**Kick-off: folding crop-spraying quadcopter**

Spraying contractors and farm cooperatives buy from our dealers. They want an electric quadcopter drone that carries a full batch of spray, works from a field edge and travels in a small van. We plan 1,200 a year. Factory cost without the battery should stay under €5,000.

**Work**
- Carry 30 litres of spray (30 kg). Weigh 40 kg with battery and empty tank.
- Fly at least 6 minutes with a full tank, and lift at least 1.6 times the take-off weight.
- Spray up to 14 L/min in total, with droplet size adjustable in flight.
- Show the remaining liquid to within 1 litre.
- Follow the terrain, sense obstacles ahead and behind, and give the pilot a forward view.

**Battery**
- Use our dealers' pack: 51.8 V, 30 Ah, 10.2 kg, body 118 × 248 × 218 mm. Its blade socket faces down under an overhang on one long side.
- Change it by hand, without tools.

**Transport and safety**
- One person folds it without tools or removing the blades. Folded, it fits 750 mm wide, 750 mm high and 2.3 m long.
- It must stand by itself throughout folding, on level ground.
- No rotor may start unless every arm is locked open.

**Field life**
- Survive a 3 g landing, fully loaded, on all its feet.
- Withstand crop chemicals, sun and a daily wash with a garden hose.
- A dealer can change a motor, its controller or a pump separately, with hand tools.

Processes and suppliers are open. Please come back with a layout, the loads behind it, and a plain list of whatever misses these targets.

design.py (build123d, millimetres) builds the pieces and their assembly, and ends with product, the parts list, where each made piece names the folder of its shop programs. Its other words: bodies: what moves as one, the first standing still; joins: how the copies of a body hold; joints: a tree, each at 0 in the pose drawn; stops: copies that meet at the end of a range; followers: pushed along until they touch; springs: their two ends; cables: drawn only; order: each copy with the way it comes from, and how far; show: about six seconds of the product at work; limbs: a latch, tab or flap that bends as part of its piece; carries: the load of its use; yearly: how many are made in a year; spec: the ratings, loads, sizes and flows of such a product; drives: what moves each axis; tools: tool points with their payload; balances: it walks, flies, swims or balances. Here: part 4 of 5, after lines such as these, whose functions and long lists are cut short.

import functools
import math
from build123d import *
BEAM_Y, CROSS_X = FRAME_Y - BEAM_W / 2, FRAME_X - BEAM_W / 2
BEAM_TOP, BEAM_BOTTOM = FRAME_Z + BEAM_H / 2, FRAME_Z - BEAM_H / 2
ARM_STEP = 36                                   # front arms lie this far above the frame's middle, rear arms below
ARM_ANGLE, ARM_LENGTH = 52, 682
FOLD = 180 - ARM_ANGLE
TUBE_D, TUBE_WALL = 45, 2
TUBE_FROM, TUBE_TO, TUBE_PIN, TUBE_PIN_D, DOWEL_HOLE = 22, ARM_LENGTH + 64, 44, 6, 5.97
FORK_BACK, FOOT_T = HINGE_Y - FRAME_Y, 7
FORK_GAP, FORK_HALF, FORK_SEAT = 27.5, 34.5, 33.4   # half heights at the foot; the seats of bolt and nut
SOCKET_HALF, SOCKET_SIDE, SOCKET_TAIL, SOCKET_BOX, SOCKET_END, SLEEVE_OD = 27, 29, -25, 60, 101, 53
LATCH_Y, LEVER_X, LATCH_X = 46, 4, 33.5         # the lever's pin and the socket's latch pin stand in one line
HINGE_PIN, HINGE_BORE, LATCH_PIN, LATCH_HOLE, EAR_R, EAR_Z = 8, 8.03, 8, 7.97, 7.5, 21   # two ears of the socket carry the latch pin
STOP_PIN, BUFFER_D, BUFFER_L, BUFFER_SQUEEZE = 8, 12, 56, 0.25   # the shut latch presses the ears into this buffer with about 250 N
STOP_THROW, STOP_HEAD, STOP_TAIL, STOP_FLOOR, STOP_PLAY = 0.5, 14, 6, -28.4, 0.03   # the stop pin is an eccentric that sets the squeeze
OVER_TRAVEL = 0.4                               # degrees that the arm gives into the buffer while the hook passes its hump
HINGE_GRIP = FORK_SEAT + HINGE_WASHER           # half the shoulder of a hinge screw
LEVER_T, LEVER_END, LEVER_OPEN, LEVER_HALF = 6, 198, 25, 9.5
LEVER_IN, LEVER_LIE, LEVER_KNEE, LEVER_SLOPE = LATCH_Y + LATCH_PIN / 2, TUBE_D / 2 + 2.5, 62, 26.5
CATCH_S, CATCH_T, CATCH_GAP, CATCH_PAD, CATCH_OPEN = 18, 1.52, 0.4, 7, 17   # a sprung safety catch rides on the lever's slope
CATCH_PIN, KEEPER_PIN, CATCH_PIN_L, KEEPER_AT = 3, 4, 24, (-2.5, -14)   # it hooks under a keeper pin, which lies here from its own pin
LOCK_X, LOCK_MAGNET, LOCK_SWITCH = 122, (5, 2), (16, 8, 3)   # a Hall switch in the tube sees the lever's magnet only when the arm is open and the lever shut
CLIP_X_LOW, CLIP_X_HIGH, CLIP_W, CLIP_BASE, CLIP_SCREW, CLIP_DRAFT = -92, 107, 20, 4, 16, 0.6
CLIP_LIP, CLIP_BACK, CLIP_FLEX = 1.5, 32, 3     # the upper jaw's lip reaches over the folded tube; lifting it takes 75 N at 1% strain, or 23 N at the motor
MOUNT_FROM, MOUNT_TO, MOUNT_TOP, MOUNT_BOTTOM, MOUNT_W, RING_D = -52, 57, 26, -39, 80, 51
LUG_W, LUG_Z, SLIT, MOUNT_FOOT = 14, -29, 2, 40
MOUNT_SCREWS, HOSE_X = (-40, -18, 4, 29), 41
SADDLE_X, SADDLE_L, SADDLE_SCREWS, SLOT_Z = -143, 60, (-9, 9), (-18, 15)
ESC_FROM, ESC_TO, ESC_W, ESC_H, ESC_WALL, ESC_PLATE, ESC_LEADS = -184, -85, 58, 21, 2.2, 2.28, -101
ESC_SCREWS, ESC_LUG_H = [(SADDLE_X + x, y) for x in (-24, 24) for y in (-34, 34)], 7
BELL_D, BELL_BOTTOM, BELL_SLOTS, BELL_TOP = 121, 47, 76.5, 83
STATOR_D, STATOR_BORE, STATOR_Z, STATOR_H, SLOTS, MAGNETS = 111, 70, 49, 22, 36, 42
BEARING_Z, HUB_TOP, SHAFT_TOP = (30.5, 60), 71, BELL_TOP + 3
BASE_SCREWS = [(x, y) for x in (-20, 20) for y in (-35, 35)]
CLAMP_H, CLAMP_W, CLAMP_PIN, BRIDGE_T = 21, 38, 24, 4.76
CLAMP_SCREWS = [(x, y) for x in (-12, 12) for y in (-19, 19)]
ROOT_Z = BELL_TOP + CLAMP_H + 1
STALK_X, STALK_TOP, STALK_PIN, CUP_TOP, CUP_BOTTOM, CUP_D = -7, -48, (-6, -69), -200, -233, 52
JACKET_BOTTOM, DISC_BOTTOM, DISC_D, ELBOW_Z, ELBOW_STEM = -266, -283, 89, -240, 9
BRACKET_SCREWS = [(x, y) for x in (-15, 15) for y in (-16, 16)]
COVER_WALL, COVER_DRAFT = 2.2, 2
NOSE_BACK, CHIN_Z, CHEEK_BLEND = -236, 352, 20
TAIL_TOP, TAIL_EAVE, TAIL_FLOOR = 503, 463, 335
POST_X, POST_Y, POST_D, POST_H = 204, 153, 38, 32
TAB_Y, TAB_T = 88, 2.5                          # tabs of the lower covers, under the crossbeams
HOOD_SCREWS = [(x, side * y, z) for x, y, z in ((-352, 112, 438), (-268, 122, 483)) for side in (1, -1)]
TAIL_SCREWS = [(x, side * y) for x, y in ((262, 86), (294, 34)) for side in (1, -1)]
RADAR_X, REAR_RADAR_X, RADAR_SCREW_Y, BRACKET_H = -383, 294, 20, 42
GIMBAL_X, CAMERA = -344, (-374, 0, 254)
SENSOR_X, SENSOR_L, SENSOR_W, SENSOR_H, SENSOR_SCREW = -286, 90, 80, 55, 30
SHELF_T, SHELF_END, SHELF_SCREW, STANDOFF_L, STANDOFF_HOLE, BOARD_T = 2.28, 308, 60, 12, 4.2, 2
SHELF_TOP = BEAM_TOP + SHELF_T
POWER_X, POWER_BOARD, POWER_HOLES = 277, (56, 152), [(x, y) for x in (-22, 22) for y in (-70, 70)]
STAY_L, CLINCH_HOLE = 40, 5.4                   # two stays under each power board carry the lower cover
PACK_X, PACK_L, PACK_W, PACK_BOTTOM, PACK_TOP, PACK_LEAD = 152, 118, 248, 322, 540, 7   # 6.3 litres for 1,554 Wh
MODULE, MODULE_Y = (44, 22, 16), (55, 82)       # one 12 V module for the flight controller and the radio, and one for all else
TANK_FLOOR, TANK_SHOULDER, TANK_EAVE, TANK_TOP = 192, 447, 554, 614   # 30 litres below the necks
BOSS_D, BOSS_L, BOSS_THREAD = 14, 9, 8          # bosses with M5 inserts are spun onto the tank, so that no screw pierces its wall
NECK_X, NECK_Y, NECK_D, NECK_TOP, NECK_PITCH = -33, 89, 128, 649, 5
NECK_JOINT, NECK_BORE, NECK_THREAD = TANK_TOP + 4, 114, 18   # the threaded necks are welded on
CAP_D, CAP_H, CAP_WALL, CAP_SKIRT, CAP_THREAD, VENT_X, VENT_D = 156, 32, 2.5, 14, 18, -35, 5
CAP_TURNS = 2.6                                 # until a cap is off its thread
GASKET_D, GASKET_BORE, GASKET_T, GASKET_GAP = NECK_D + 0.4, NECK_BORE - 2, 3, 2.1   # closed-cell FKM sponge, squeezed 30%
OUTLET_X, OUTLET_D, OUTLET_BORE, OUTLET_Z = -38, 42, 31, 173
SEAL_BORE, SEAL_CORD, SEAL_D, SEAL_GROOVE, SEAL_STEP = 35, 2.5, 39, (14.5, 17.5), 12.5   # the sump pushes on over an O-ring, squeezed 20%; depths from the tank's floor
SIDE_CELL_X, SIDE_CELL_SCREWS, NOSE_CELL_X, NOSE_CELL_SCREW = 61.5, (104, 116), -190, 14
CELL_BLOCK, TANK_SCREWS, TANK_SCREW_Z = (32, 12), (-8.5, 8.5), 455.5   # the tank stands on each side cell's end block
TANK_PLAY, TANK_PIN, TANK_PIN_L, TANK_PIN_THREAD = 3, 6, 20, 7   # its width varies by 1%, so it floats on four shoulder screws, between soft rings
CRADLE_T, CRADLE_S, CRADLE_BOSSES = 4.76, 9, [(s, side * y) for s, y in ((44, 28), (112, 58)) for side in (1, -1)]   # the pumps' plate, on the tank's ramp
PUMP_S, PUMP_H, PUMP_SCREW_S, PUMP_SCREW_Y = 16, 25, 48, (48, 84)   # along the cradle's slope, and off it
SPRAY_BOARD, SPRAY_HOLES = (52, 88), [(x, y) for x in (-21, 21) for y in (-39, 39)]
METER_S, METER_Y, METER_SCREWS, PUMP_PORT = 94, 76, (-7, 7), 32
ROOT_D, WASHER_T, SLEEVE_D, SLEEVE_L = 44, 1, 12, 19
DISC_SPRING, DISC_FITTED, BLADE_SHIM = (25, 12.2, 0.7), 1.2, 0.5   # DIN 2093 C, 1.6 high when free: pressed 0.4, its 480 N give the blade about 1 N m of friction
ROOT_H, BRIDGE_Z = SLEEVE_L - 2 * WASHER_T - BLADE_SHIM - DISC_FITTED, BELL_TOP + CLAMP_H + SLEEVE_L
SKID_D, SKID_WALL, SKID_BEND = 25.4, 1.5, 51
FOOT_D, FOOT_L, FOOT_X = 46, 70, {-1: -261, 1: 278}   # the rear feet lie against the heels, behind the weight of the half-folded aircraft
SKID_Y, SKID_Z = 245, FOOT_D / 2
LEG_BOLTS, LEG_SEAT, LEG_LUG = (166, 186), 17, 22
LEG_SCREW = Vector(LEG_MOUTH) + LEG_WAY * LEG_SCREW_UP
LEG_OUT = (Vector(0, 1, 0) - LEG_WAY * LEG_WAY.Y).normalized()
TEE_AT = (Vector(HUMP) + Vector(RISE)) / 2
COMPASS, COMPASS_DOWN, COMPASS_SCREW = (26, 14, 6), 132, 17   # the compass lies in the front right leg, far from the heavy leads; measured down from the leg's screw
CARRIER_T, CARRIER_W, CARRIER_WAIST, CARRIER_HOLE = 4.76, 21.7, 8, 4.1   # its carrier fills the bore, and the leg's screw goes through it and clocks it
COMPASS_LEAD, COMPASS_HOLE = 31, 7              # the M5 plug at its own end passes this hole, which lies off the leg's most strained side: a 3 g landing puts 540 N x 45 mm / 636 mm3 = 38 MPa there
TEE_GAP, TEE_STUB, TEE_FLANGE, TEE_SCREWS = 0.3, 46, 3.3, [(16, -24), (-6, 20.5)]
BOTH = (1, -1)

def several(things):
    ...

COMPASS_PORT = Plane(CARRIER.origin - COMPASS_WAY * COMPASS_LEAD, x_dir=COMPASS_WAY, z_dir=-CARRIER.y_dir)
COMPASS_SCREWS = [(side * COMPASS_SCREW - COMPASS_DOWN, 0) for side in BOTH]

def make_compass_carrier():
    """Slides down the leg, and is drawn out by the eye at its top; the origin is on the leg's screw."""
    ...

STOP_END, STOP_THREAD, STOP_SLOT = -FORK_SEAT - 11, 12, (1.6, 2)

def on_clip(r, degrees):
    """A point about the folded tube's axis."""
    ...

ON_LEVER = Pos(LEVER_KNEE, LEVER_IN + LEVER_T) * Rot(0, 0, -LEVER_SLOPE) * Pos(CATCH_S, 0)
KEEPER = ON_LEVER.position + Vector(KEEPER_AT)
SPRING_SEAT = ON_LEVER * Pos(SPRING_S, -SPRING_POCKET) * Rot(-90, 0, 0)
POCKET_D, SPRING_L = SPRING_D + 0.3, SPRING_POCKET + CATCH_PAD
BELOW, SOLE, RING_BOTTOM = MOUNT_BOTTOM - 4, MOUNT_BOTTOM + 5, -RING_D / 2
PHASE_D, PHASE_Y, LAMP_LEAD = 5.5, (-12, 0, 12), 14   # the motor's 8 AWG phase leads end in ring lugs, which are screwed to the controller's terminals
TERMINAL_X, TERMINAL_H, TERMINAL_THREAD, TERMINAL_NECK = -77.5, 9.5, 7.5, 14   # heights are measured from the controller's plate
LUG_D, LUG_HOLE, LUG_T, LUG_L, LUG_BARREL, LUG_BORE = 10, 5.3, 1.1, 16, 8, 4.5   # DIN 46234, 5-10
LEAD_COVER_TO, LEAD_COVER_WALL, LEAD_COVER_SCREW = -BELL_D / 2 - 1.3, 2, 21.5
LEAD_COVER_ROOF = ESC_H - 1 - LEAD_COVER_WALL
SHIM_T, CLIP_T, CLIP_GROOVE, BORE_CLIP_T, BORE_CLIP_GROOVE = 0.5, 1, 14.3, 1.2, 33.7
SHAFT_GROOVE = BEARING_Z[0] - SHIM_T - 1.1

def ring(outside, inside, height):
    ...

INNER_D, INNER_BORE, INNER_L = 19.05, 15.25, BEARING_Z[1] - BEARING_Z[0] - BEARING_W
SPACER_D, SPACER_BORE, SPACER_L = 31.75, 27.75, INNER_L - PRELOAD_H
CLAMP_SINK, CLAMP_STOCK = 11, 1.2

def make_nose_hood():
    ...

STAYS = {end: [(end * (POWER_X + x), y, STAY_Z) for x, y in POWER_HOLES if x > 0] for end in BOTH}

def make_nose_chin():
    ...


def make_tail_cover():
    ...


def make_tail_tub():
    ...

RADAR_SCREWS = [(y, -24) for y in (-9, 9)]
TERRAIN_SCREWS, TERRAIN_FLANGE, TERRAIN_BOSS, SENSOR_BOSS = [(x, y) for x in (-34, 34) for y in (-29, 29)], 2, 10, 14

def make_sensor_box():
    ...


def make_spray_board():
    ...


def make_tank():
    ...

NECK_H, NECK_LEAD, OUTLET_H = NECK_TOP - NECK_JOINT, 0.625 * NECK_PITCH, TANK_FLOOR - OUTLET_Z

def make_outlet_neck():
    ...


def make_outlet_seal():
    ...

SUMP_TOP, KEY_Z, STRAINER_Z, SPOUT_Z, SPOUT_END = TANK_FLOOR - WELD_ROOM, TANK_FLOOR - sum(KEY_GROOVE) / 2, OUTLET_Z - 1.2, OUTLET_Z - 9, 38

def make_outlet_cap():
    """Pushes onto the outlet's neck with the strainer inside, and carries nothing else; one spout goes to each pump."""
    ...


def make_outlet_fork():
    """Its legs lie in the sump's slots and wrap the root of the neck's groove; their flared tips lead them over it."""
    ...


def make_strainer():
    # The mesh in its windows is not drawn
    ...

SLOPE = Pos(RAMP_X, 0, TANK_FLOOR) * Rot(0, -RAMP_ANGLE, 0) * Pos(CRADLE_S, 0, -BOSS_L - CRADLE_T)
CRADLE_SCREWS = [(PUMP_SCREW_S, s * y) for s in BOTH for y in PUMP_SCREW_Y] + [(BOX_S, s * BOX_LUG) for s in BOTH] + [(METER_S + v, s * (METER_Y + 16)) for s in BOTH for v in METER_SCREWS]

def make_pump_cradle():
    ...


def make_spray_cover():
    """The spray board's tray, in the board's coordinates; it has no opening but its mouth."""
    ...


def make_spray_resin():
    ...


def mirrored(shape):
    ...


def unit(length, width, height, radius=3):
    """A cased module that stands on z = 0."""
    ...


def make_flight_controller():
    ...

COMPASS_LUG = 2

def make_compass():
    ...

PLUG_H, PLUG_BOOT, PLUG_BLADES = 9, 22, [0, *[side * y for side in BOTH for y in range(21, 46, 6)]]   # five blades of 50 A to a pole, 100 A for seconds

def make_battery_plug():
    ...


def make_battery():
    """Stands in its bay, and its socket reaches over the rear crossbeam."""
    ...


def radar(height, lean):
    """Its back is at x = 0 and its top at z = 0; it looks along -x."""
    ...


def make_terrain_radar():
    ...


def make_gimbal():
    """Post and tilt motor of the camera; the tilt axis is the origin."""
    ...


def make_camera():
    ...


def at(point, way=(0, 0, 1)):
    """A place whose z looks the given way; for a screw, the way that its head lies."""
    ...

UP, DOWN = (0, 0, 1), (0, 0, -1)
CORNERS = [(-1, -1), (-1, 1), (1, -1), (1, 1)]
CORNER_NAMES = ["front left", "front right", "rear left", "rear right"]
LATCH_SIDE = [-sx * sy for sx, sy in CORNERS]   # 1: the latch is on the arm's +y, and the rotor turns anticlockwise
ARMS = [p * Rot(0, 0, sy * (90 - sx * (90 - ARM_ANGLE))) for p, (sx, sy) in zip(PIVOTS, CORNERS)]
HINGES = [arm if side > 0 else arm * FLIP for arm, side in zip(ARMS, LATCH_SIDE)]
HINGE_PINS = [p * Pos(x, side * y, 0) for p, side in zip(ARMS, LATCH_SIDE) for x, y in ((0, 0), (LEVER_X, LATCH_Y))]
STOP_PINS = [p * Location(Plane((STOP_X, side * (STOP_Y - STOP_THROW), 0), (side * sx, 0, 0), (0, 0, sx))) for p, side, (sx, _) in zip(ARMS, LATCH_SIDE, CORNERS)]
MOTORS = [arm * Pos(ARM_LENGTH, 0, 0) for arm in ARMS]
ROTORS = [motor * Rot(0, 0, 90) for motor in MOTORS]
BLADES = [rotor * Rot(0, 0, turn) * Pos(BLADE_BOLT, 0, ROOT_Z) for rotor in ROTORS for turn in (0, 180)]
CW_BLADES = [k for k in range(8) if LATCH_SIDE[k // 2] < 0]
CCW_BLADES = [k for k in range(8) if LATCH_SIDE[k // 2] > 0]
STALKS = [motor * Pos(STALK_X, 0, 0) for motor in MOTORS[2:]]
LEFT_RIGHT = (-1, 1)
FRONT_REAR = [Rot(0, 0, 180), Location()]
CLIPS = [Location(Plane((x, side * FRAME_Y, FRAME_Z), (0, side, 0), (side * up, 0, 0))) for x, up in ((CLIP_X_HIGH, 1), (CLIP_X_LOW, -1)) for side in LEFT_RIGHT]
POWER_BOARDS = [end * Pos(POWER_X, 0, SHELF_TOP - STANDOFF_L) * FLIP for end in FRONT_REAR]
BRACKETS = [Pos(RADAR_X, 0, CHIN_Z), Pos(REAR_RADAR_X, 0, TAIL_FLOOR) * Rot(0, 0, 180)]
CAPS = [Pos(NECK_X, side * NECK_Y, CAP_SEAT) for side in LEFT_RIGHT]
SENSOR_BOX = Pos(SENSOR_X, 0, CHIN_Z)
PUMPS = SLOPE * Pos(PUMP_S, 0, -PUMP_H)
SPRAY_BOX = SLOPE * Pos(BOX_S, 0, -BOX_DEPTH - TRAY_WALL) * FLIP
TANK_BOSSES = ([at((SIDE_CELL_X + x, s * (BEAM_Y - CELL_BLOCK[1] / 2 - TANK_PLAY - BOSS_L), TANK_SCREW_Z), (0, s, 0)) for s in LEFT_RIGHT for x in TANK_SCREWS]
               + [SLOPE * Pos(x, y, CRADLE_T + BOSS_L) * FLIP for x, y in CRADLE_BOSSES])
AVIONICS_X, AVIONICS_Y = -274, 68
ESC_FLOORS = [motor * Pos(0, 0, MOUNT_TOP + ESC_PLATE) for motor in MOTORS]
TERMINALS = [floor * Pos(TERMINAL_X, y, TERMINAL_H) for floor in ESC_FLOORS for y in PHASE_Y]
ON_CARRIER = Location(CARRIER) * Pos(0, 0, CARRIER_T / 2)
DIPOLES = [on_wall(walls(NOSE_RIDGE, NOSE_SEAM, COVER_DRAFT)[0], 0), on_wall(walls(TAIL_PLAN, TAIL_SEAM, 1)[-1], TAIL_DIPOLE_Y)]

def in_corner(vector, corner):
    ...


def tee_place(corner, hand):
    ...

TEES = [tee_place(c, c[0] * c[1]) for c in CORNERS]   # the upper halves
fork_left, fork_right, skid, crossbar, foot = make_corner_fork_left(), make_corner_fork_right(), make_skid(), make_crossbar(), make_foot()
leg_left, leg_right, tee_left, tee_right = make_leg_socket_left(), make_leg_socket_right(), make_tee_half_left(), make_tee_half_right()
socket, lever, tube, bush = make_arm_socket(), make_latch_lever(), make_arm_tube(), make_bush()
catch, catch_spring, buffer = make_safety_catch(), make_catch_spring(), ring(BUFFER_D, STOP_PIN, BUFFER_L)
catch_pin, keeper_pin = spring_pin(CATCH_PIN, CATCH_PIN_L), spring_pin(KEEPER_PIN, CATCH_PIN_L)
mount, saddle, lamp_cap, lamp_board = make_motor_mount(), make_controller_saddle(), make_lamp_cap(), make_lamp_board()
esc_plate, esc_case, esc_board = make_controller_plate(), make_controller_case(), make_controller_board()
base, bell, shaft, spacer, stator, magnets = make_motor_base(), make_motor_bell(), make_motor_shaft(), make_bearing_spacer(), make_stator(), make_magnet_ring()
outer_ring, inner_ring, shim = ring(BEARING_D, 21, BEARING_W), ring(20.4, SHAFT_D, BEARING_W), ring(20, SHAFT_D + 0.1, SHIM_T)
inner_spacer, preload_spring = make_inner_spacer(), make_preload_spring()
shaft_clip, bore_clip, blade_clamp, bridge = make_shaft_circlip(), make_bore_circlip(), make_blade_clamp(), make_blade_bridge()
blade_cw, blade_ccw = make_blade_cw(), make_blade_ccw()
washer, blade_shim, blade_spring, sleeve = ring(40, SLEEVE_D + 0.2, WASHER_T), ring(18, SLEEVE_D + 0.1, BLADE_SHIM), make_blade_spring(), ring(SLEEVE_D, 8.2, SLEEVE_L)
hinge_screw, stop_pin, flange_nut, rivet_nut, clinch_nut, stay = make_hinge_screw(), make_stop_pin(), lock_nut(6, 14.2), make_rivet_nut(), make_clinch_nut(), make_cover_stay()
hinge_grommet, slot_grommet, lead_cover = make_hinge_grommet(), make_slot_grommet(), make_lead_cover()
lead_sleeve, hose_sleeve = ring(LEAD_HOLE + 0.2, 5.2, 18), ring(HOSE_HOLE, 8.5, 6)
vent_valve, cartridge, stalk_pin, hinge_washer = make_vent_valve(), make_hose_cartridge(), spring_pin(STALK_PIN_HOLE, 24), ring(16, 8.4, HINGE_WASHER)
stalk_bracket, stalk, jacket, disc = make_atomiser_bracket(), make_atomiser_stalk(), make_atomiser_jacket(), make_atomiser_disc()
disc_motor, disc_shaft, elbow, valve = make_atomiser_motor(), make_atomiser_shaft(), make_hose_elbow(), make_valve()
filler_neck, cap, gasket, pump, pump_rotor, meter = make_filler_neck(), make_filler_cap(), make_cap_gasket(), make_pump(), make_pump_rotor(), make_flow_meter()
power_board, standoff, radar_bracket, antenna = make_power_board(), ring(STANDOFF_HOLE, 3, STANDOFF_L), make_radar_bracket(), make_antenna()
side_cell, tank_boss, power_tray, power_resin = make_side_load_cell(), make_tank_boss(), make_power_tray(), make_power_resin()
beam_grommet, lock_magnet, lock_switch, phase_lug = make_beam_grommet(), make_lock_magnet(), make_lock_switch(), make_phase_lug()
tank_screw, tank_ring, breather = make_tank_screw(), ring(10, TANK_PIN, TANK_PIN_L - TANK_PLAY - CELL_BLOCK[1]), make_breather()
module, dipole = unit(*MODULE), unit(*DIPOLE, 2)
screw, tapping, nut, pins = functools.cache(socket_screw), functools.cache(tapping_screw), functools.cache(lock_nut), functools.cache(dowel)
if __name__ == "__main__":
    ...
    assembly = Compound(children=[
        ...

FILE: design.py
        *[p * Pos(x, y, BOARD_T) * screw(3, 8, True) for p in POWER_BOARDS for x, y in POWER_HOLES if x < 0],  # Board screw
        *[p * Pos(x, y, BOARD_T) * stay for p in POWER_BOARDS for x, y in POWER_HOLES if x > 0],  # Cover stay
        *[at((x, y, z - 2), DOWN) * screw(3, 6, True) for end in (-1, 1) for x, y, z in STAYS[end]],  # Stay screw
        *[at((x, y, BEAM_TOP), DOWN) * clinch_nut for x, y in TAIL_SCREWS],  # Clinch nut
        Pos(AVIONICS_X, 0, SHELF_TOP) * make_flight_controller(),  # Flight controller-1
        *[Pos(AVIONICS_X, y, SHELF_TOP) * module for y in MODULE_Y],  # Power module
        Pos(AVIONICS_X, -AVIONICS_Y, SHELF_TOP) * unit(44, 38, 13),  # Receiver-1
        *[p * dipole for p in DIPOLES],  # Link antenna
        Pos(CROSS_X, 0, SHELF_TOP) * make_battery_plug(),  # Battery plug-1
        *[Pos(CROSS_X, s * NOSE_CELL_SCREW, SHELF_TOP + PLUG_H - 5) * screw(4, 16) for s in BOTH],  # Plug screw
        Pos(PACK_X, 0, 0) * make_battery(),  # Battery-1
        *[end * skid for end in FRONT_REAR],  # Skid
        ON_CARRIER * Pos(0, 0, -CARRIER_T) * make_compass_carrier(),  # Compass carrier-1
        ON_CARRIER * Pos(-COMPASS_DOWN, 0, 0) * make_compass(),  # Compass-1
        *[ON_CARRIER * Pos(x, y, COMPASS_LUG) * screw(3, 6, True) for x, y in COMPASS_SCREWS],  # Compass screw
        Location(COMPASS_PORT) * Pos(0, 0, SKID_D / 2 - 2.5) * ring(COMPASS_HOLE + 0.2, 3.2, 4),  # Compass sleeve-1
        *[end * leg_right for end in FRONT_REAR],  # Leg socket right
        *[end * leg_left for end in FRONT_REAR],  # Leg socket left
        *[at(in_corner(LEG_SCREW + LEG_OUT * LEG_SEAT, c), in_corner(LEG_OUT, c)) * screw(4, 20) for c in CORNERS],  # Leg screw
        *[Pos(sx * x, sy * BEAM_Y, BEAM_TOP) * screw(6, 70, True) for sx, sy in CORNERS for x in LEG_BOLTS],  # Leg bolt
        *[at((FOOT_X[sx], sy * SKID_Y, SKID_Z), (sx, 0, 0)) * foot for sx, sy in CORNERS],  # Foot
        *[Pos(s * TEE_AT.X, 0, TEE_AT.Z) * crossbar for s in (-1, 1)],  # Crossbar
        *[tee_place(c, 1) * tee_right for c in CORNERS],  # Tee half right
        *[tee_place(c, -1) * tee_left for c in CORNERS],  # Tee half left
        *[p * Rot(0, turn, 0) * Pos(x, y, TEE_FLANGE) * tapping(2.9, 9.5) for p in TEES for turn in (0, 180) for x, y in TEE_SCREWS],  # Tee screw
        *[p * socket for p in HINGES],  # Arm socket
        *[p * at((0, 0, s * SOCKET_HALF), (0, 0, s)) * bush for p in ARMS for s in BOTH],  # Bush
        *[p * lever for p in HINGES],  # Latch lever
        *[p * at((LOCK_X, LEVER_LIE, 0), (0, 1, 0)) * lock_magnet for p in HINGES],  # Lock magnet
        *[p * lock_switch for p in HINGES],  # Lock switch
        *[p * Pos(LATCH_X, LATCH_Y, -FORK_GAP) * pins(LATCH_PIN, 2 * FORK_GAP) for p in HINGES],  # Latch pin
        *[p * ON_LEVER * Rot(90, 0, 0) * catch for p in HINGES],  # Safety catch
        *[p * SPRING_SEAT * catch_spring for p in HINGES],  # Catch spring
        *[p * ON_LEVER * Pos(0, 0, -CATCH_PIN_L / 2) * catch_pin for p in HINGES],  # Catch pin
        *[p * Pos(KEEPER) * Pos(0, 0, -CATCH_PIN_L / 2) * keeper_pin for p in HINGES],  # Keeper pin
        *[p * Pos(0, 0, z) * hinge_washer for p in HINGE_PINS for z in (FORK_SEAT, -HINGE_GRIP)],  # Hinge washer
        *[p * Pos(0, 0, HINGE_GRIP) * hinge_screw for p in HINGE_PINS],  # Hinge screw
        *[p * at((0, 0, -HINGE_GRIP), DOWN) * flange_nut for p in HINGE_PINS],  # Hinge nut
        *[p * stop_pin for p in STOP_PINS],  # Stop pin
        *[p * Pos(0, STOP_THROW, -BUFFER_L / 2) * buffer for p in STOP_PINS],  # Stop buffer
        *[p * at((0, 0, -FORK_SEAT), DOWN) * flange_nut for p in STOP_PINS],  # Stop nut
        *[p * tube for p in ARMS],  # Arm tube
        *[p * Pos(TUBE_PIN, 0, -25) * pins(TUBE_PIN_D, 50) for p in ARMS],  # Tube pin
        *[p * mount for p in MOTORS],  # Motor mount
        *[p * at((x, LUG_W / 2, LUG_Z), (0, 1, 0)) * screw(4, 14) for p in MOTORS for x in MOUNT_SCREWS],  # Mount screw
        *[p * Pos(SADDLE_X, 0, 0) * saddle for p in MOTORS],  # Controller saddle
        *[p * at((SADDLE_X + x, LUG_W / 2, LUG_Z), (0, 1, 0)) * screw(4, 14) for p in MOTORS for x in SADDLE_SCREWS],  # Saddle screw
        *[p * Pos(0, 0, MOUNT_TOP) * esc_plate for p in MOTORS],  # Controller plate
        *[p * Pos(ESC_LEADS, 0, MOUNT_TOP + ESC_PLATE) * slot_grommet for p in MOTORS],  # Slot grommet
        *[p * esc_case for p in ESC_FLOORS],  # Controller case
        *[p * esc_board for p in ESC_FLOORS],  # Motor controller
        *[p * at((x, y, MOUNT_TOP - 5), DOWN) * screw(4, 14) for p in MOTORS for x, y in ESC_SCREWS],  # Controller screw
        *[p * Pos(TUBE_TO - ARM_LENGTH, 0, 0) * Rot(0, 90, 0) * lamp_board for p in MOTORS],  # Lamp board
        *[p * at((MOUNT_TO + 0.5, 0, 0), (1, 0, 0)) * lamp_cap for p in MOTORS],  # Lamp cap
        *[p * base for p in MOTORS],  # Motor base
        *[p * phase_lug for p in TERMINALS],  # Phase lug
        *[p * Pos(0, 0, LUG_T) * screw(5, 8, True) for p in TERMINALS],  # Phase screw
        *[p * lead_cover for p in ESC_FLOORS],  # Lead cover
        *[p * Pos(TERMINAL_X, s * LEAD_COVER_SCREW, LEAD_COVER_ROOF + LEAD_COVER_WALL) * screw(3, 6, True) for p in ESC_FLOORS for s in BOTH],  # Lead cover screw
        *[p * at((x, y, MOUNT_TOP - 5), DOWN) * screw(4, 12) for p in MOTORS for x, y in BASE_SCREWS],  # Motor screw
        *[p * stator for p in MOTORS],  # Stator
        *[p * Pos(0, 0, z) * outer_ring for p in MOTORS for z in BEARING_Z],  # Bearing outer ring
        *[p * Pos(0, 0, z) * inner_ring for p in MOTORS for z in BEARING_Z],  # Bearing inner ring
        *[p * Pos(0, 0, BEARING_Z[1] - SPACER_L) * spacer for p in MOTORS],  # Bearing spacer
        *[p * Pos(0, 0, BEARING_Z[1] - INNER_L) * inner_spacer for p in MOTORS],  # Inner spacer
        *[p * Pos(0, 0, BEARING_Z[1] - INNER_L) * preload_spring for p in MOTORS],  # Preload spring
        *[p * Pos(0, 0, BEARING_Z[0] - BORE_CLIP_T) * bore_clip for p in MOTORS],  # Bore circlip
        *[p * shaft for p in ROTORS],  # Motor shaft
        *[p * Pos(0, 0, BEARING_Z[0] - SHIM_T) * shim for p in ROTORS],  # Shim
        *[p * Pos(0, 0, SHAFT_GROOVE + 0.05) * shaft_clip for p in ROTORS],  # Shaft circlip
        *[p * bell for p in ROTORS],  # Motor bell
        *[p * magnets for p in ROTORS],  # Magnet ring
        *[p * Pos(0, 0, BELL_TOP) * blade_clamp for p in ROTORS],  # Blade clamp
        *[p * Pos(x, y, BELL_TOP + CLAMP_H - CLAMP_SINK) * screw(5, 20) for p in ROTORS for x, y in CLAMP_SCREWS],  # Clamp screw
        *[p * Pos(s * CLAMP_PIN, 0, BRIDGE_Z + BRIDGE_T - 35) * pins(6, 35) for p in ROTORS for s in BOTH],  # Bridge pin
        *[p * Pos(0, 0, -WASHER_T) * sleeve for p in BLADES],  # Blade sleeve
        *[p * Pos(0, 0, z) * washer for p in BLADES for z in (-WASHER_T, ROOT_H)],  # Blade washer
        *[p * Pos(0, 0, ROOT_H + WASHER_T) * blade_shim for p in BLADES],  # Blade shim
        *[p * Pos(0, 0, ROOT_H + WASHER_T + BLADE_SHIM) * blade_spring for p in BLADES],  # Blade spring
        *[BLADES[k] * blade_cw for k in CW_BLADES],  # Blade CW
        *[BLADES[k] * blade_ccw for k in CCW_BLADES],  # Blade CCW
        *[p * Pos(0, 0, BRIDGE_Z) * bridge for p in ROTORS],  # Blade bridge
        *[p * Pos(0, 0, BRIDGE_Z - ROOT_Z + BRIDGE_T) * screw(8, 40, True) for p in BLADES],  # Blade bolt
        *[p * Pos(0, 0, MOUNT_BOTTOM) * lead_sleeve for p in STALKS],  # Lead sleeve
        *[p * Pos(HOSE_X, 0, RING_BOTTOM - 1) * hose_sleeve for p in MOTORS[2:]],  # Hose sleeve
        *[p * stalk_bracket for p in STALKS],  # Atomiser bracket
        *[p * at((x, y, MOUNT_BOTTOM - 3), DOWN) * screw(4, 8, True) for p in STALKS for x, y in BRACKET_SCREWS],  # Bracket screw
        *[p * stalk for p in STALKS],  # Atomiser stalk
        *[p * at((STALK_PIN[0], -12, STALK_PIN[1]), (0, 1, 0)) * stalk_pin for p in STALKS],  # Stalk pin
        *[p * disc_motor for p in STALKS],  # Atomiser motor
        *[p * disc_shaft for p in STALKS],  # Atomiser shaft
        *[p * jacket for p in STALKS],  # Atomiser jacket
        *[p * elbow for p in STALKS],  # Hose elbow
        *[p * disc for p in STALKS],  # Atomiser disc
        *[p * at((0, 0, DISC_BOTTOM), DOWN) * screw(3, 8, True) for p in STALKS],  # Disc screw
        Location() * make_nose_hood(),  # Nose hood-1
        Location() * make_nose_chin(),  # Nose chin-1
        *[at((x, y, z - 2), DOWN) * tapping(3.5, 13) for x, y, z in HOOD_SCREWS],  # Hood screw
        Location() * make_tail_cover(),  # Tail cover-1
        Location() * make_tail_tub(),  # Tail tub-1
        *[Pos(x, y, SHELF_TOP + 2) * screw(4, 8, True) for x, y in TAIL_SCREWS],  # Tail screw
        *[at((sx * CROSS_X, sy * TAB_Y, BEAM_BOTTOM - TAB_T), DOWN) * screw(4, 10, True) for sx, sy in CORNERS],  # Tab screw
        *[Pos(POST_X, s * POST_Y, TAIL_TOP + POST_H - COVER_WALL) * antenna for s in LEFT_RIGHT],  # Antenna
        *[p * radar_bracket for p in BRACKETS],  # Radar bracket
        *[p * Pos(16, s * RADAR_SCREW_Y, COVER_WALL) * tapping(3.5, 13) for p in BRACKETS for s in BOTH],  # Hanger screw
        *[SENSOR_BOX * Pos(s * SENSOR_SCREW, 0, COVER_WALL) * tapping(3.5, 13) for s in BOTH],  # Hanger screw
        BRACKETS[0] * Pos(0, 0, -3) * radar(60, 10),  # Front radar-1
        BRACKETS[1] * Pos(0, 0, -3) * radar(40, 10),  # Rear radar-1
        *[p * at((2.8, y, z), (1, 0, 0)) * screw(3, 8, True) for p in BRACKETS for y, z in RADAR_SCREWS],  # Radar screw
        SENSOR_BOX * make_sensor_box(),  # Sensor box-1
        SENSOR_BOX * Pos(0, 0, -SENSOR_H) * make_terrain_radar(),  # Terrain radar-1
        *[SENSOR_BOX * at((x, y, -SENSOR_H - TERRAIN_FLANGE), DOWN) * tapping(2.9, 9.5) for x, y in TERRAIN_SCREWS],  # Terrain screw
        Pos(CAMERA) * make_gimbal(),  # Gimbal-1
        Pos(CAMERA) * make_camera(),  # Camera-1
        *[Pos(GIMBAL_X, s * 12, CHIN_Z + COVER_WALL) * screw(3, 8, True) for s in BOTH],  # Gimbal screw
        Location() * make_tank(),  # Tank-1
        *[Pos(NECK_X, s * NECK_Y, NECK_JOINT) * filler_neck for s in LEFT_RIGHT],  # Filler neck
        at((OUTLET_X, 0, TANK_FLOOR), DOWN) * make_outlet_neck(),  # Outlet neck-1
        *[p * tank_boss for p in TANK_BOSSES],  # Tank boss
        *[p * Pos(0, 0, BOSS_L) * tank_screw for p in TANK_BOSSES[:4]],  # Tank screw
        *[p * Pos(0, 0, BOSS_L + TANK_PLAY + CELL_BLOCK[1]) * tank_ring for p in TANK_BOSSES[:4]],  # Tank ring
        *[p * cap for p in CAPS],  # Filler cap
        *[p * Pos(0, 0, -GASKET_T) * gasket for p in CAPS],  # Cap gasket
        *[p * Pos(VENT_X, 0, 0) * vent_valve for p in CAPS],  # Vent valve
        *[p * breather for p in CAPS],  # Breather
        Pos(OUTLET_X, 0, TANK_FLOOR - sum(SEAL_GROOVE) / 2) * make_outlet_seal(),  # Outlet seal-1
        Pos(OUTLET_X, 0, KEY_Z) * make_outlet_fork(),  # Outlet fork-1
        Pos(OUTLET_X, 0, STRAINER_Z) * make_strainer(),  # Strainer-1
        Pos(OUTLET_X, 0, 0) * make_outlet_cap(),  # Outlet cap-1
        *[at((OUTLET_X, s * SPOUT_END, SPOUT_Z), (0, s, 0)) * cartridge for s in LEFT_RIGHT],  # Hose cartridge
        SLOPE * make_pump_cradle(),  # Pump cradle-1
        *[p * Pos(0, 0, BOSS_L + CRADLE_T) * screw(5, 12) for p in TANK_BOSSES[4:]],  # Cradle bolt
        PUMPS * mirrored(pump),  # Pump left-1
        PUMPS * pump,  # Pump right-1
        PUMPS * mirrored(pump_rotor),  # Pump rotor left-1
        PUMPS * pump_rotor,  # Pump rotor right-1
        *[SLOPE * at((PUMP_SCREW_S, s * y, -5), DOWN) * screw(4, 10) for s in LEFT_RIGHT for y in PUMP_SCREW_Y],  # Pump screw
        SPRAY_BOX * make_spray_cover(),  # Spray cover-1
        SPRAY_BOX * make_spray_board(),  # Spray board-1
        SPRAY_BOX * make_spray_resin(),  # Spray resin-1

        *[SPRAY_BOX * Pos(x, y, BOARD_T) * tapping(2.9, 9.5) for x, y in SPRAY_HOLES],  # Spray board screw
        *[SLOPE * Pos(METER_S, s * METER_Y, 0) * Rot(0, 0, 90 - 90 * s) * meter for s in LEFT_RIGHT],  # Flow meter
        *[SLOPE * at((x, y, -3), DOWN) * screw(4, 8, True) for x, y in CRADLE_SCREWS[4:]],  # Cradle screw
    ])


# ================================================================ Product
def xyz(place, x=0, y=0, z=0):
    return list((place * Pos(x, y, z)).position)


def way(place, x, y, z):
    return list(Vector(xyz(place, x, y, z)) - place.position)


def copies(name, group, each=1):
    """The copies of a piece that belong to one group (from 0), with so many in each."""
    return [f"{name}-{group * each + k + 1}" for k in range(each)]


def one(name, group):
    return f"{name}-{group + 1}"


def made(name, material, finish, **more):
    return {name: {"folder": name.lower().replace(" ", "_"), "material": material, "finish": finish, **more}}


def bought(name, what, finish=None, material=None, grams=None, **more):
    given = {"finish": finish, "material": material, "grams": grams, **more}
    return {name: {"bought": what, **{k: v for k, v in given.items() if v is not None}}}


PITCH = {3: 0.5, 4: 0.7, 5: 0.8, 6: 1, 8: 1.25}


def thread(d, start, along, length, male=False, pitch=None):
    return {"male": male, "d": d, "pitch": pitch or PITCH[d], "from": list(start), "to": list(Vector(start) + Vector(along) * length)}


BLACK, GRAPHITE, GREY, DARK = "#26262a paint", "#4b4b52 paint", "#8f8e99 plastic", "#46464d plastic"
ANODISED, BLACK_PLASTIC, MILKY = "#3d3d44 anodised aluminium", "#232326 plastic", "#cfd0d6 plastic"
A380, AL6061, AL5052, NYLON, STAINLESS = "aluminium A380", "aluminium 6061-T6", "aluminium 5052-H32", "PA6-GF30", "stainless steel 304"
PUMP = "impeller pump 8 L/min with brushless motor 48 V 60 W and driver, {}-hand"
ATOMISER = "sealed brushless atomiser motor 48 V 500 W, 12000 rpm, with CAN driver, 10 mm hexagon drive and a pigtail with an 11 mm sealed plug"
OUTRUNNER = "frameless brushless outrunner motor set 111 x 22, 75 KV, 52 V 150 A"
GIMBAL = "single-axis gimbal camera 12 V 8 W with tilt motor and two lamps"
PIECES = {}
for entry in [
    made("Side beam", AL6061, "#2c2c31 anodised aluminium"), made("Crossbeam", AL6061, "#2c2c31 anodised aluminium"),
    made("Corner fork left", A380, GRAPHITE), made("Corner fork right", A380, GRAPHITE), made("Arm socket", A380, GRAPHITE), made("Latch lever", A380, GRAPHITE),
    made("Stowage clip", "PA6", BLACK_PLASTIC), made("Battery rail", NYLON, DARK), made("Shelf", AL5052, "aluminium"),
    made("Skid", AL6061, GRAPHITE), made("Crossbar", AL6061, GRAPHITE), made("Foot", "rubber EPDM", "#55555c rubber"),
    made("Leg socket left", AL6061, BLACK), made("Leg socket right", AL6061, BLACK), made("Tee half left", NYLON, DARK), made("Tee half right", NYLON, DARK),
    made("Motor mount", AL6061, ANODISED), made("Controller saddle", AL6061, ANODISED), made("Controller plate", AL5052, ANODISED), made("Controller case", A380, GRAPHITE),
    made("Lamp cap", "PC", "#dcdce2 plastic"), made("Lamp board", "FR4", "white"), made("Power board", "FR4", "green"), made("Spray board", "FR4", "green"),
    made("Motor base", A380, GRAPHITE), made("Motor bell", A380, GRAPHITE), made("Motor shaft", "stainless steel 420", "stainless steel"), made("Bearing spacer", AL6061, "aluminium"),
    made("Inner spacer", AL6061, "aluminium"), bought("Preload spring", "wave spring washer for 32 mm bearings, 31.6 x 26.4 x 0.4, 3 free, 50 N", "steel", "spring steel", 0.7, flexible=True),
    made("Blade clamp", AL6061, ANODISED), made("Blade bridge", AL6061, ANODISED),
    made("Atomiser bracket", NYLON, DARK), made("Atomiser stalk", NYLON, DARK), made("Atomiser jacket", NYLON, DARK), made("Atomiser disc", "acetal (POM)", "#5d5d66 plastic"),
    made("Nose hood", "ASA", GREY), made("Nose chin", "ASA", GREY), made("Tail cover", "ASA", GREY), made("Tail tub", "ASA", GREY),
    made("Radar bracket", NYLON, DARK), made("Sensor box", "ASA", "#303035 plastic"), made("Spray cover", "ASA", "#303035 plastic"),
    made("Tank", "HDPE", MILKY), made("Filler neck", "HDPE", MILKY, threads=[thread(NECK_D, (0, 0, NECK_H), DOWN, NECK_THREAD, True, NECK_PITCH)]),
    made("Outlet neck", "HDPE", MILKY), made("Outlet cap", "PP", MILKY), made("Power tray", "ASA", "#303035 plastic"),
    made("Filler cap", "PP", DARK, threads=[thread(NECK_D, (0, 0, -CAP_THREAD), UP, CAP_THREAD, False, NECK_PITCH)]),
    made("Cap gasket", "foam", "black rubber"), made("Pump cradle", AL5052, ANODISED),
    made("Stop pin", "alloy steel 42CrMo4", "zinc steel", threads=[thread(STOP_TAIL, (0, 0, STOP_END), UP, STOP_THREAD, True)]),
    made("Safety catch", STAINLESS, "stainless steel"), made("Catch spring", STAINLESS, "stainless steel"),
    bought("Stop buffer", "polyurethane tube 8 x 12 x 56, 90 Shore A", "black rubber", "rubber PU", 4.2),
    bought("Catch pin", "slotted spring pin ISO 8752 3 x 24, stainless", "stainless steel", "stainless spring steel", 0.9),
    bought("Keeper pin", "slotted spring pin ISO 8752 4 x 24, stainless", "stainless steel", "stainless spring steel", 1.5),
    *[made(f"{place} grommet", "rubber EPDM", "black rubber") for place in ("Beam", "Hinge", "Slot")], made("Lead cover", NYLON, DARK),
    *[made(name, AL6061, ANODISED) for name in ("Cell stop", "Tank pad", "Compass carrier")],
    bought("Lock magnet", "MAGNET 5x2"), bought("Lock switch", "potted Hall switch 16 x 8 x 3, on at 5 mT, with lead and plug", BLACK_PLASTIC, "resin", 1),
    bought("Phase lug", "crimp ring lug DIN 46234 5-10, tinned", "tin-plated copper", "copper", 2.3),
    bought("Arm tube", "woven carbon fibre tube 45 x 41, cut and drilled", "#45454c plastic", "carbon fibre", 300),
    bought("Blade CW", "folding propeller blade 47 x 16 CW", "#55555c plastic", "carbon-filled nylon", 160),
    bought("Blade CCW", "folding propeller blade 47 x 16 CCW", "#55555c plastic", "carbon-filled nylon", 160),
    bought("Stator", OUTRUNNER, "copper", "electrical steel and copper", 900), bought("Magnet ring", OUTRUNNER, GRAPHITE, "steel and magnets", 320),
    bought("Motor controller", "potted sensorless motor controller board 14S, 150 A, CAN, with M5 phase terminals and a switch input", "green", "FR4", 150,
           threads=[*[thread(5, (TERMINAL_X, y, TERMINAL_H), DOWN, TERMINAL_THREAD) for y in PHASE_Y], *[thread(3, (TERMINAL_X, s * LEAD_COVER_SCREW, LEAD_COVER_ROOF), DOWN, 6) for s in BOTH]]),
    bought("Bearing outer ring", "BEARING 6002"), bought("Bearing inner ring", "BEARING 6002"),
    bought("Shaft circlip", "shaft circlip DIN 471 15 x 1, groove 14.3 x 1.1", "stainless steel", "stainless spring steel", 0.7, flexible=True),
    bought("Bore circlip", "bore circlip DIN 472 32 x 1.2, groove 33.7 x 1.3", "stainless steel", "stainless spring steel", 2.3, flexible=True),
    bought("Shim", "shim ring 15 x 20 x 0.5", "stainless steel", "stainless steel", 0.5),
    bought("Bush", "flanged composite bush 8 x 10 x 7.5, flange 15", "tin-plated steel", "mild steel strip with sintered bronze and PTFE lining", 2.3),
    bought("Hinge screw", "shoulder screw 8 x 70, M6, ISO 7379, 12.9, zinc flake", "zinc steel", "alloy steel 12.9", 35, threads=[thread(6, (0, 0, -2 * HINGE_GRIP - 2.6), DOWN, 8.4, True)]),
    *[bought(name, "nylon-insert flange nut DIN 6926 M6", "stainless steel", "stainless steel", 3.5, threads=[thread(6, (0, 0, 0), UP, 9)]) for name in ("Corner nut", "Hinge nut", "Stop nut")],
    bought("Rivet nut", "blind rivet nut M4, flat head, sheet 0.5-3, steel", "zinc steel", "zinc steel", 1.4, threads=[thread(4, (0, 0, -5.5), DOWN, 4.5)]),
    bought("Cover stay", "male-female hexagon standoff M3 x 40 + 6, 5.5 across flats, stainless", "stainless steel", "stainless steel", 8,
           threads=[thread(3, (0, 0, 0), DOWN, 6, True), thread(3, (0, 0, STAY_L), DOWN, 6)]),
    bought("Stalk pin", "slotted spring pin ISO 8752 4 x 24, stainless", "stainless steel", "stainless spring steel", 1.4),
    bought("Lead sleeve", "slit silicone sleeve 5.2 x 12.2 x 18", "black rubber", "silicone", 2), bought("Hose sleeve", "silicone sleeve 8.5 x 11 x 6", "black rubber", "silicone", 0.3),
    bought("Vent valve", "duckbill vent valve for a 5 mm hole", "black rubber", "rubber FKM", 0.5), bought("Breather", "press-in ePTFE membrane vent for a 12 mm hole, for crop chemicals", MILKY, "HDPE", 0.5),
    bought("Tank screw", "shoulder screw 6 x 20 with M5 x 7 end, stainless", "stainless steel", "stainless steel", 8, threads=[thread(5, (0, 0, -1.2), DOWN, TANK_PIN_THREAD - 1.2, True)]),
    bought("Tank ring", "closed-cell sponge ring 6 x 10, 7 high when free", "black rubber", "EPDM sponge", 0.1, flexible=True),
    bought("Hose cartridge", "barbed press-in cartridge for 8 mm hose, with FKM seal", "stainless steel", "stainless steel", 6),
    bought("Blade sleeve", "spacer sleeve 8.2 x 12 x 19", "stainless steel", "stainless steel", 9), bought("Blade washer", "ptfe washer 12.2 x 40 x 1", "#3a3a40 plastic", "PTFE", 2.5),
    bought("Blade shim", "shim ring DIN 988 12 x 18 x 0.5", "stainless steel", "stainless steel", 0.5),
    bought("Blade spring", "disc spring DIN 2093 C, 25 x 12.2 x 0.7, 600 N, stainless", "stainless steel", "stainless spring steel", 2, flexible=True),
    bought("Atomiser motor", ATOMISER, ANODISED, "aluminium", 195),
    bought("Atomiser shaft", ATOMISER, "stainless steel", "stainless steel", 18, threads=[thread(3, (0, 0, DISC_BOTTOM + 2.5), UP, 9.5)]),
    bought("Hose elbow", "push-in stem elbow for 8 mm hose", DARK, "nylon", 8),
    *[bought(f"Valve {hand}", f"solenoid angle valve 12 V 4 W for 8 mm hose, {hand}-hand", DARK, "PP and steel", 25) for hand in ("left", "right")],
    *[bought(f"Pump {hand}", PUMP.format(hand), "#303035 plastic", "reinforced plastic", 580) for hand in ("left", "right")],
    *[bought(f"Pump rotor {hand}", PUMP.format(hand), "stainless steel", "stainless steel and FKM", 118) for hand in ("left", "right")],
    bought("Flow meter", "ultrasonic flow meter 12 V for 8 mm hose", DARK, "PP", 30), bought("Strainer", "tank outlet strainer, 50 mesh", "stainless steel", "stainless steel", 20),
    bought("Side load cell", "beam load cell 50 kg, sealed, with end block and overload stop", "#2c2c31 anodised aluminium", "aluminium", 60),
    bought("Front load cell", "beam load cell 50 kg, sealed, with T foot", ANODISED, "aluminium", 35),
    bought("Tank boss", "spin-weld boss 14 x 9 with blind stainless M5 insert", MILKY, "HDPE", 3, threads=[thread(5, (0, 0, BOSS_L), DOWN, BOSS_THREAD)]),
    bought("Outlet seal", "ORING 35x2.5", "black rubber", "rubber FKM"),
    bought("Outlet fork", "kinked wire spring clip 2.5 for the 38.3 mm groove of a push-fit hose tail, 2 mm narrower when free", "stainless steel", "stainless spring steel", 5, flexible=True),
    *[bought(name, "two-part polyurethane potting resin", BLACK_PLASTIC, "resin", grams) for name, grams in (("Power resin", 70), ("Spray resin", 55))],
    bought("Compass", "potted three-axis compass 26 x 14 x 6, 12 V, CAN, with two lugs and an M5 plug", BLACK_PLASTIC, "ABS", 6),
    bought("Compass sleeve", "slit silicone sleeve 3.2 x 7.2 x 4", "black rubber", "silicone", 0.2),
    bought("Flight controller", "flight controller 12 V 6 W, sealed IP67, with two supply inputs, inertial unit, two CAN buses and inputs for load cells and antennas", ANODISED, "aluminium", 130),
    bought("Power module", "step-down power module 18-100 V to 12 V 5 A, fused, sealed IP67", ANODISED, "aluminium", 40),
    bought("Receiver", "radio receiver and video link 12 V 4 W, sealed IP67, with camera port and two antenna ports", BLACK_PLASTIC, "ABS", 40),
    bought("Link antenna", "flat dipole antenna 2.4 and 5.8 GHz, 50 x 14, with coaxial lead", BLACK_PLASTIC, "FR4", 2),
    bought("Antenna", "RTK satellite antenna", BLACK_PLASTIC, "ABS", 25), bought("Battery plug", "blade battery plug 250 A, 500 A for seconds, with moulded boot", "brass", "nylon and copper", 130),
    bought("Battery", "lithium battery pack 14S 51.8 V 30 Ah with switch, fuse, protection and thermistor", DARK, "lithium polymer cells in a plastic case", 10200),
    bought("Front radar", "obstacle radar 12 V 3 W", "#6a6a73 plastic", "PC", 110, threads=[thread(3, (0, y, z + 3), (-1, 0, 0), 8) for y, z in RADAR_SCREWS]),
    bought("Rear radar", "rear obstacle radar 12 V 3 W", "#6a6a73 plastic", "PC", 80, threads=[thread(3, (0, y, z + 3), (-1, 0, 0), 8) for y, z in RADAR_SCREWS]),
    bought("Terrain radar", "terrain radar 12 V 3 W", "#6a6a73 plastic", "PC", 120),
    bought("Gimbal", GIMBAL, "#303035 plastic", "aluminium", 70, threads=[thread(3, (GIMBAL_X - CAMERA[0], s * 12, CHIN_Z - CAMERA[2]), DOWN, 9) for s in BOTH]),
    bought("Camera", GIMBAL, "#6a6a73 plastic", "plastic and glass", 90),
    *[bought(name, size, "stainless steel") for size, names in {
        "ISO4762 M3x12": ["Pad screw"], "ISO4762 M4x10": ["Pump screw"], "ISO4762 M4x12": ["Motor screw"], "ISO4762 M4x14": ["Controller screw", "Mount screw", "Saddle screw"],
        "ISO4762 M4x16": ["Plug screw"], "ISO4762 M4x20": ["Cell screw", "Leg screw"], "ISO4762 M4x25": ["Front cell screw"], "ISO7380 M4x40": ["Clip bolt"], "ISO4762 M5x20": ["Clamp screw"],
        "ISO4762 M5x12": ["Cradle bolt"], "ISO7380 M5x8": ["Phase screw"],
        "ISO4762 M6x45": ["Corner bolt"], "ISO4762 M6x55": ["Corner screw"], "ISO7380 M3x8": ["Board screw", "Disc screw", "Radar screw", "Gimbal screw"],
        "ISO7380 M4x8": ["Bracket screw", "Tail screw", "Cradle screw"], "ISO7380 M4x10": ["Valve screw", "Shelf screw", "Tab screw"], "ISO7380 M6x70": ["Leg bolt"],
        "ISO7380 M8x40": ["Blade bolt"], "ISO7380 M3x6": ["Stay screw", "Lead cover screw", "Compass screw"], "ISO7380 M4x16": ["Rail screw"], "TAPPING 2.9x9.5": ["Spray board screw", "Tee screw", "Terrain screw"],
        "TAPPING 3.5x13": ["Hood screw", "Hanger screw"], "ISO10511 M4": ["Clip nut"], "CLINCH M4": ["Clinch nut"], "ISO7089 M8": ["Hinge washer"],
        "ISO2338 6x50": ["Tube pin"], "ISO2338 8x55": ["Latch pin"], "ISO2338 6x35": ["Bridge pin"],
        "STANDOFF M3x12": ["Standoff"]}.items() for name in names],
]:
    PIECES.update(entry)


def step(names, start=UP, travel=60, **more):
    return {"put": several(names), "from": list(start), "travel": travel, **more}


def poured(name):
    return {"put": [name], "in_place": "poured"}


def group(name, *steps):
    return {"group": name, "steps": list(steps)}


def blade_name(k):
    return one("Blade CW", CW_BLADES.index(k)) if k in CW_BLADES else one("Blade CCW", CCW_BLADES.index(k))


def fork_name(k):
    return one("Corner fork left" if CORNERS[k][1] < 0 else "Corner fork right", k // 2)


def leg_name(k):
    return one("Leg socket right" if LATCH_SIDE[k] < 0 else "Leg socket left", k // 2)


def tee_names(k):
    """Upper and lower half."""
    return [one("Tee half right", k), one("Tee half left", k)][::-LATCH_SIDE[k]]


BODIES, JOINS, JOINTS, STOPS, DRIVES = {"frame": ["Side beam-1"]}, [], [], [], []
BLADE_SWING = {1: [-130, 137], -1: [-137, 130]}   # until the trailing edge meets the clamp, or the neck a bridge pin
ARM_STEPS, ROTOR_STEPS, SPRINGS, LIMBS, FOLLOWERS = [], [], [], [], []
for k, name in enumerate(CORNER_NAMES):
    arm, rotor, latch, catch, jaw = [f"{name} {part}" for part in ("arm", "rotor", "latch", "catch", "jaw")]
    side, out, across = LATCH_SIDE[k], way(ARMS[k], 1, 0, 0), way(ARMS[k], 0, 1, 0)
    p = functools.partial(one, group=k)
    BODIES[arm] = [*map(p, ["Arm socket", "Latch pin", "Keeper pin", "Arm tube", "Tube pin", "Motor mount", "Controller saddle", "Controller plate", "Controller case", "Motor controller", "Lamp board", "Lamp cap",
                            "Motor base", "Stator", "Bearing spacer", "Preload spring", "Bore circlip", "Slot grommet", "Lead cover", "Lock switch"]),
                   *[c for n, each in (("Bush", 2), ("Mount screw", 4), ("Saddle screw", 2), ("Controller screw", 4), ("Motor screw", 4), ("Bearing outer ring", 2),
                                        ("Phase lug", 3), ("Phase screw", 3), ("Lead cover screw", 2)) for c in copies(n, k, each)]]
    BODIES[latch], BODIES[catch] = [*map(p, ["Latch lever", "Catch pin", "Catch spring", "Lock magnet"])], [p("Safety catch")]
    BODIES[rotor] = [*map(p, ["Motor shaft", "Inner spacer", "Shim", "Shaft circlip", "Motor bell", "Magnet ring", "Blade clamp", "Blade bridge"]),
                     *[c for n, each in (("Bearing inner ring", 2), ("Clamp screw", 4), ("Bridge pin", 2), ("Blade sleeve", 2), ("Blade washer", 4), ("Blade shim", 2), ("Blade spring", 2), ("Blade bolt", 2)) for c in copies(n, k, each)]]
    JOINS += [[p("Arm tube"), p("Arm socket"), "glue"], [p("Tube pin"), p("Arm socket"), "press"], *[[b, p("Arm socket"), "press"] for b in copies("Bush", k, 2)],
              [p("Latch pin"), p("Arm socket"), "press"], [p("Keeper pin"), p("Arm socket"), "press"], [p("Catch pin"), p("Latch lever"), "press"], [p("Stop buffer"), p("Stop pin"), "press"],
              [p("Hinge grommet"), fork_name(k), "glue"], [p("Slot grommet"), p("Controller plate"), "glue"],
              [p("Lock magnet"), p("Latch lever"), "glue"], [p("Lock switch"), p("Arm tube"), "glue"], [p("Beam grommet"), one("Side beam", k % 2), "press"],
              [p("Motor mount"), p("Arm tube"), "clamp"], [p("Controller saddle"), p("Arm tube"), "clamp"],
              [p("Motor controller"), p("Controller case"), "glue"], [p("Lamp cap"), p("Arm tube"), "glue"], [p("Lamp board"), p("Lamp cap"), "glue"], [p("Stator"), p("Motor base"), "glue"],
              [one("Bearing outer ring", 2 * k + 1), p("Motor base"), "glue"], *[[b, p("Motor shaft"), "press"] for b in copies("Bearing inner ring", k, 2)],
              [p("Motor shaft"), p("Motor bell"), "press"], [p("Magnet ring"), p("Motor bell"), "glue"], *[[b, p("Blade clamp"), "press"] for b in copies("Bridge pin", k, 2)],
              [p("Foot"), one("Skid", k % 2), "press"], *[[half, other, "clamp"] for half in tee_names(k) for other in (one("Skid", k % 2), one("Crossbar", k // 2))]]
    # To fold an arm: press its catch, open its latch and lay its blades outward; the front arms go first
    first = {f"{name} latch": LEVER_OPEN, f"{name} blade 1": -90, f"{name} blade 2": 90}
    if k > 1:
        front = CORNER_NAMES[k - 2]
        first |= {f"{front} latch": LEVER_OPEN, f"{front} blade 1": -90, f"{front} blade 2": 90, f"{front} fold": FOLD}
    JOINTS += [{"name": f"{name} fold", "type": "hinge", "on": "frame", "moves": arm, "at": xyz(ARMS[k]), "axis": [0, 0, -side], "range": [-OVER_TRAVEL, FOLD], "after": first, "holds_by": [p("Latch lever"), p("Latch pin")]},
               {"name": latch, "type": "hinge", "on": "frame", "moves": latch, "at": xyz(HINGES[k], LEVER_X, LATCH_Y), "axis": [0, 0, side], "range": [0, LEVER_OPEN],
                "after": {catch: CATCH_OPEN, f"{name} fold": -OVER_TRAVEL}, "holds_by": [p("Safety catch"), p("Keeper pin")]},
               {"name": catch, "type": "hinge", "on": latch, "moves": catch, "at": xyz(HINGES[k] * ON_LEVER), "axis": [0, 0, -side], "range": [0, CATCH_OPEN]},
               {"name": rotor, "type": "hinge", "on": arm, "moves": rotor, "at": xyz(MOTORS[k], z=STATOR_Z), "axis": [0, 0, side]}]
    STOPS += [{"joint": f"{name} fold", "at": -OVER_TRAVEL, "between": [p("Arm socket"), p("Stop buffer")]}, {"joint": f"{name} fold", "at": FOLD, "between": [p("Arm tube"), p("Stowage clip")]},
              {"joint": latch, "at": 0, "between": [p("Latch lever"), p("Stop buffer")]}, {"joint": latch, "at": LEVER_OPEN, "between": [p("Latch lever"), fork_name(k)]},
              *[{"joint": catch, "at": end, "between": [p("Safety catch"), p("Latch lever")]} for end in (0, CATCH_OPEN)]]
    SPRINGS.append({"copy": p("Catch spring"), "from": [latch, xyz(HINGES[k] * SPRING_SEAT)], "to": [catch, xyz(HINGES[k] * SPRING_SEAT, z=SPRING_L)]})
    root = on_clip((TUBE_D / 2 + CLIP_BACK) / 2, 175)
    LIMBS.append({"name": jaw, "of": p("Stowage clip"), "box": [[4 * CLIP_BASE, root[1], -CLIP_W], [2 * FORK_BACK, 2 * ARM_STEP, CLIP_W]], "at": xyz(CLIPS[k], *root), "axis": way(CLIPS[k], 0, 0, 1),
                  "range": [0, CLIP_FLEX]})
    FOLLOWERS.append({"joint": jaw, "between": [p("Stowage clip"), p("Arm tube")], "toward": -1})
    # 0.127 N m/A at 75 and 135 A. Loaded hover takes 8.8 N m at 2,100 rpm, and 1.8 times that thrust 15.8 N m at 2,840 rpm
    DRIVES.append({"joint": rotor, "by": [p("Stator"), p("Magnet ring")], "rated": 9.5, "peak": 17, "speed": 18000, "brake": False})
    for n in range(2):
        blade, j = f"{name} blade {n + 1}", 2 * k + n
        BODIES[blade] = [blade_name(j)]
        JOINTS.append({"name": blade, "type": "hinge", "on": rotor, "moves": blade, "at": xyz(BLADES[j]), "axis": [0, 0, 1], "range": BLADE_SWING[side], "holds_by": [one("Blade washer", 2 * j + 1), blade_name(j)]})
        STOPS += [{"joint": blade, "at": end, "between": [blade_name(j), one("Bridge pin", j) if end * side > 0 else p("Blade clamp")]} for end in BLADE_SWING[side]]
    bearings = [[one("Bearing outer ring", 2 * k + n), one("Bearing inner ring", 2 * k + n)] for n in (1, 0)]
    atomiser = []
    if k > 1:
        q, disc_name = functools.partial(one, group=k - 2), f"{name} atomiser"
        BODIES[arm] += [*map(q, ["Atomiser bracket", "Atomiser stalk", "Stalk pin", "Atomiser motor", "Atomiser jacket", "Hose elbow", "Lead sleeve", "Hose sleeve"]), *copies("Bracket screw", k - 2, 4)]
        BODIES[disc_name] = [*map(q, ["Atomiser shaft", "Atomiser disc", "Disc screw"])]
        JOINS += [[q("Stalk pin"), q("Atomiser bracket"), "press"], [q("Stalk pin"), q("Atomiser stalk"), "press"], [q("Atomiser jacket"), q("Atomiser stalk"), "glue"],
                  [q("Atomiser motor"), q("Atomiser stalk"), "glue"], [q("Hose elbow"), q("Atomiser jacket"), "glue"],
                  [q("Lead sleeve"), p("Motor mount"), "press"], [q("Hose sleeve"), p("Motor mount"), "glue"]]
        JOINTS.append({"name": disc_name, "type": "hinge", "on": arm, "moves": disc_name, "at": xyz(STALKS[k - 2], z=-240), "axis": [0, 0, -1]})
        DRIVES.append({"joint": disc_name, "by": [q("Atomiser motor"), q("Atomiser shaft")], "rated": 0.35, "peak": 0.6, "speed": 72000, "brake": False})   # 8 L/min take 0.33 N m
        atomiser = [step([q("Lead sleeve"), q("Hose sleeve")], DOWN), step(q("Atomiser bracket"), DOWN), step(copies("Bracket screw", k - 2, 4), DOWN),
                    group(disc_name, step(q("Atomiser stalk")), step([q("Atomiser motor"), q("Atomiser shaft")], DOWN, 90), step(q("Atomiser jacket"), DOWN, 70), step(q("Hose elbow"), out),
                          step(q("Atomiser disc"), DOWN), step(q("Disc screw"), DOWN)),
                    step(f"@{disc_name}", DOWN), step(q("Stalk pin"), across)]
    ARM_STEPS += [
        group(arm, step(p("Arm socket")), step(one("Bush", 2 * k)), step(one("Bush", 2 * k + 1), DOWN),
              group(f"{name} tube", step(p("Arm tube")), step(p("Lock switch"), way(ARMS[k], -1, 0, 0), 130)), step(f"@{name} tube", out, 100), step([p("Tube pin"), p("Latch pin")], UP, 70),
              step(p("Controller saddle"), out, 260), step(copies("Saddle screw", k, 2), across), step(p("Motor mount"), out, 140), step(copies("Mount screw", k, 4), across),
              group(f"{name} plate", step(p("Controller plate")), step(p("Slot grommet"))),
              group(f"{name} controller", step(p("Controller case")), step(p("Motor controller"), DOWN), step(f"@{name} plate", DOWN)),
              step(f"@{name} controller"), step(copies("Controller screw", k, 4), DOWN),
              group(f"{name} motor", step(p("Motor base")), step(bearings[0], DOWN), step([p("Bearing spacer"), p("Inner spacer")], DOWN), step(p("Preload spring"), DOWN), step(bearings[1], DOWN),
                    step(p("Bore circlip"), DOWN), step(p("Stator")),
                    group(f"{name} bell", step(p("Motor bell")), step(p("Magnet ring"), DOWN), step(p("Motor shaft"), UP, 70)),
                    step(f"@{name} bell", UP, 70), step(p("Shim"), DOWN), step(p("Shaft circlip"), DOWN)),
              step(f"@{name} motor"), step(copies("Motor screw", k, 4), DOWN),
              step(copies("Phase lug", k, 3)), step(copies("Phase screw", k, 3)), step(p("Lead cover"), UP, 70), step(copies("Lead cover screw", k, 2)),
              group(f"{name} lamp", step(p("Lamp cap")), step(p("Lamp board"), way(ARMS[k], -1, 0, 0))), step(f"@{name} lamp", out), *atomiser),
        step(f"@{arm}", out, 120), step(one("Hinge washer", 4 * k)), step(one("Hinge screw", 2 * k), UP, 100),
        group(latch, step(p("Latch lever")), step(p("Lock magnet"), way(HINGES[k], 0, -1, 0), 20), *[step(p(n), way(HINGES[k] * ON_LEVER, 0, 1, 0), 30) for n in ("Catch spring", "Safety catch")], step(p("Catch pin"), UP, 40)),
        {"put": [f"@{latch}"], "path": [way(HINGES[k], 10, 0, 0), way(HINGES[k], 36, 52, 0)]}, step(p("Keeper pin"), UP, 50),
        step(one("Hinge washer", 4 * k + 2)), step(one("Hinge screw", 2 * k + 1), UP, 100), step(copies("Hinge washer", k, 4)[1::2], DOWN, 30), step(copies("Hinge nut", k, 2), DOWN, 30),
        group(f"{name} stop", step(p("Stop pin")), step(p("Stop buffer"), way(STOP_PINS[k], *DOWN), 80)), step(f"@{name} stop", way(STOP_PINS[k], *UP), 100), step(p("Stop nut"), way(STOP_PINS[k], *DOWN), 30)]
    ROTOR_STEPS += [step(p("Blade clamp")), step(copies("Clamp screw", k, 4)), step(copies("Bridge pin", k, 2)), step(copies("Blade sleeve", k, 2)), step(copies("Blade washer", k, 4)[0::2]),
                    step([blade_name(2 * k), blade_name(2 * k + 1)]), step(copies("Blade washer", k, 4)[1::2]), step(copies("Blade shim", k, 2)), step(copies("Blade spring", k, 2)),
                    step(p("Blade bridge")), step(copies("Blade bolt", k, 2))]

for k, name in enumerate(("left", "right")):
    BODIES[f"{name} pump"] = [f"Pump rotor {name}-1"]
    BODIES[f"{name} cap"] = [one("Filler cap", k), one("Cap gasket", k), one("Vent valve", k), one("Breather", k)]
    JOINTS += [{"name": f"{name} pump", "type": "hinge", "on": "frame", "moves": f"{name} pump", "at": xyz(PUMPS, y=LEFT_RIGHT[k] * 70), "axis": [0, LEFT_RIGHT[k], 0]},
               {"name": f"{name} cap", "type": "screw", "on": "frame", "moves": f"{name} cap", "at": xyz(CAPS[k]), "axis": [0, 0, 1], "pitch": NECK_PITCH, "range": [0, CAP_TURNS * 360], "comes_out": True}]
    DRIVES.append({"joint": f"{name} pump", "by": [f"Pump {name}-1", f"Pump rotor {name}-1"], "rated": 0.12, "peak": 0.3, "speed": 24000, "brake": False})
    JOINS += [[one("Cap gasket", k), one("Filler cap", k), "press"], [one("Antenna", k), "Tail cover-1", "glue"], [one("Power resin", k), one("Power tray", k), "glue"],
              [one("Filler neck", k), "Tank-1", "weld"], ["Battery-1", one("Battery rail", k), "snap"], *[[s, one("Shelf", k), "press"] for s in copies("Standoff", k, 4)],
              *[[one(n, k), one("Filler cap", k), "press"] for n in ("Vent valve", "Breather")], [one("Hose cartridge", k), "Outlet cap-1", "press"], *[[n, one("Side beam", k), "crimp"] for n in copies("Rivet nut", k, 2)]]
BODIES["camera"] = ["Camera-1"]
AVIONICS = ["Flight controller-1", *copies("Power module", 0, 2), "Receiver-1"]
JOINTS.append({"name": "camera tilt", "type": "hinge", "on": "frame", "moves": "camera", "at": list(CAMERA), "axis": [0, -1, 0], "range": [-8, 60]})
DRIVES.append({"joint": "camera tilt", "by": ["Gimbal-1", "Camera-1"], "rated": 0.05, "peak": 0.1, "speed": 120, "brake": False})
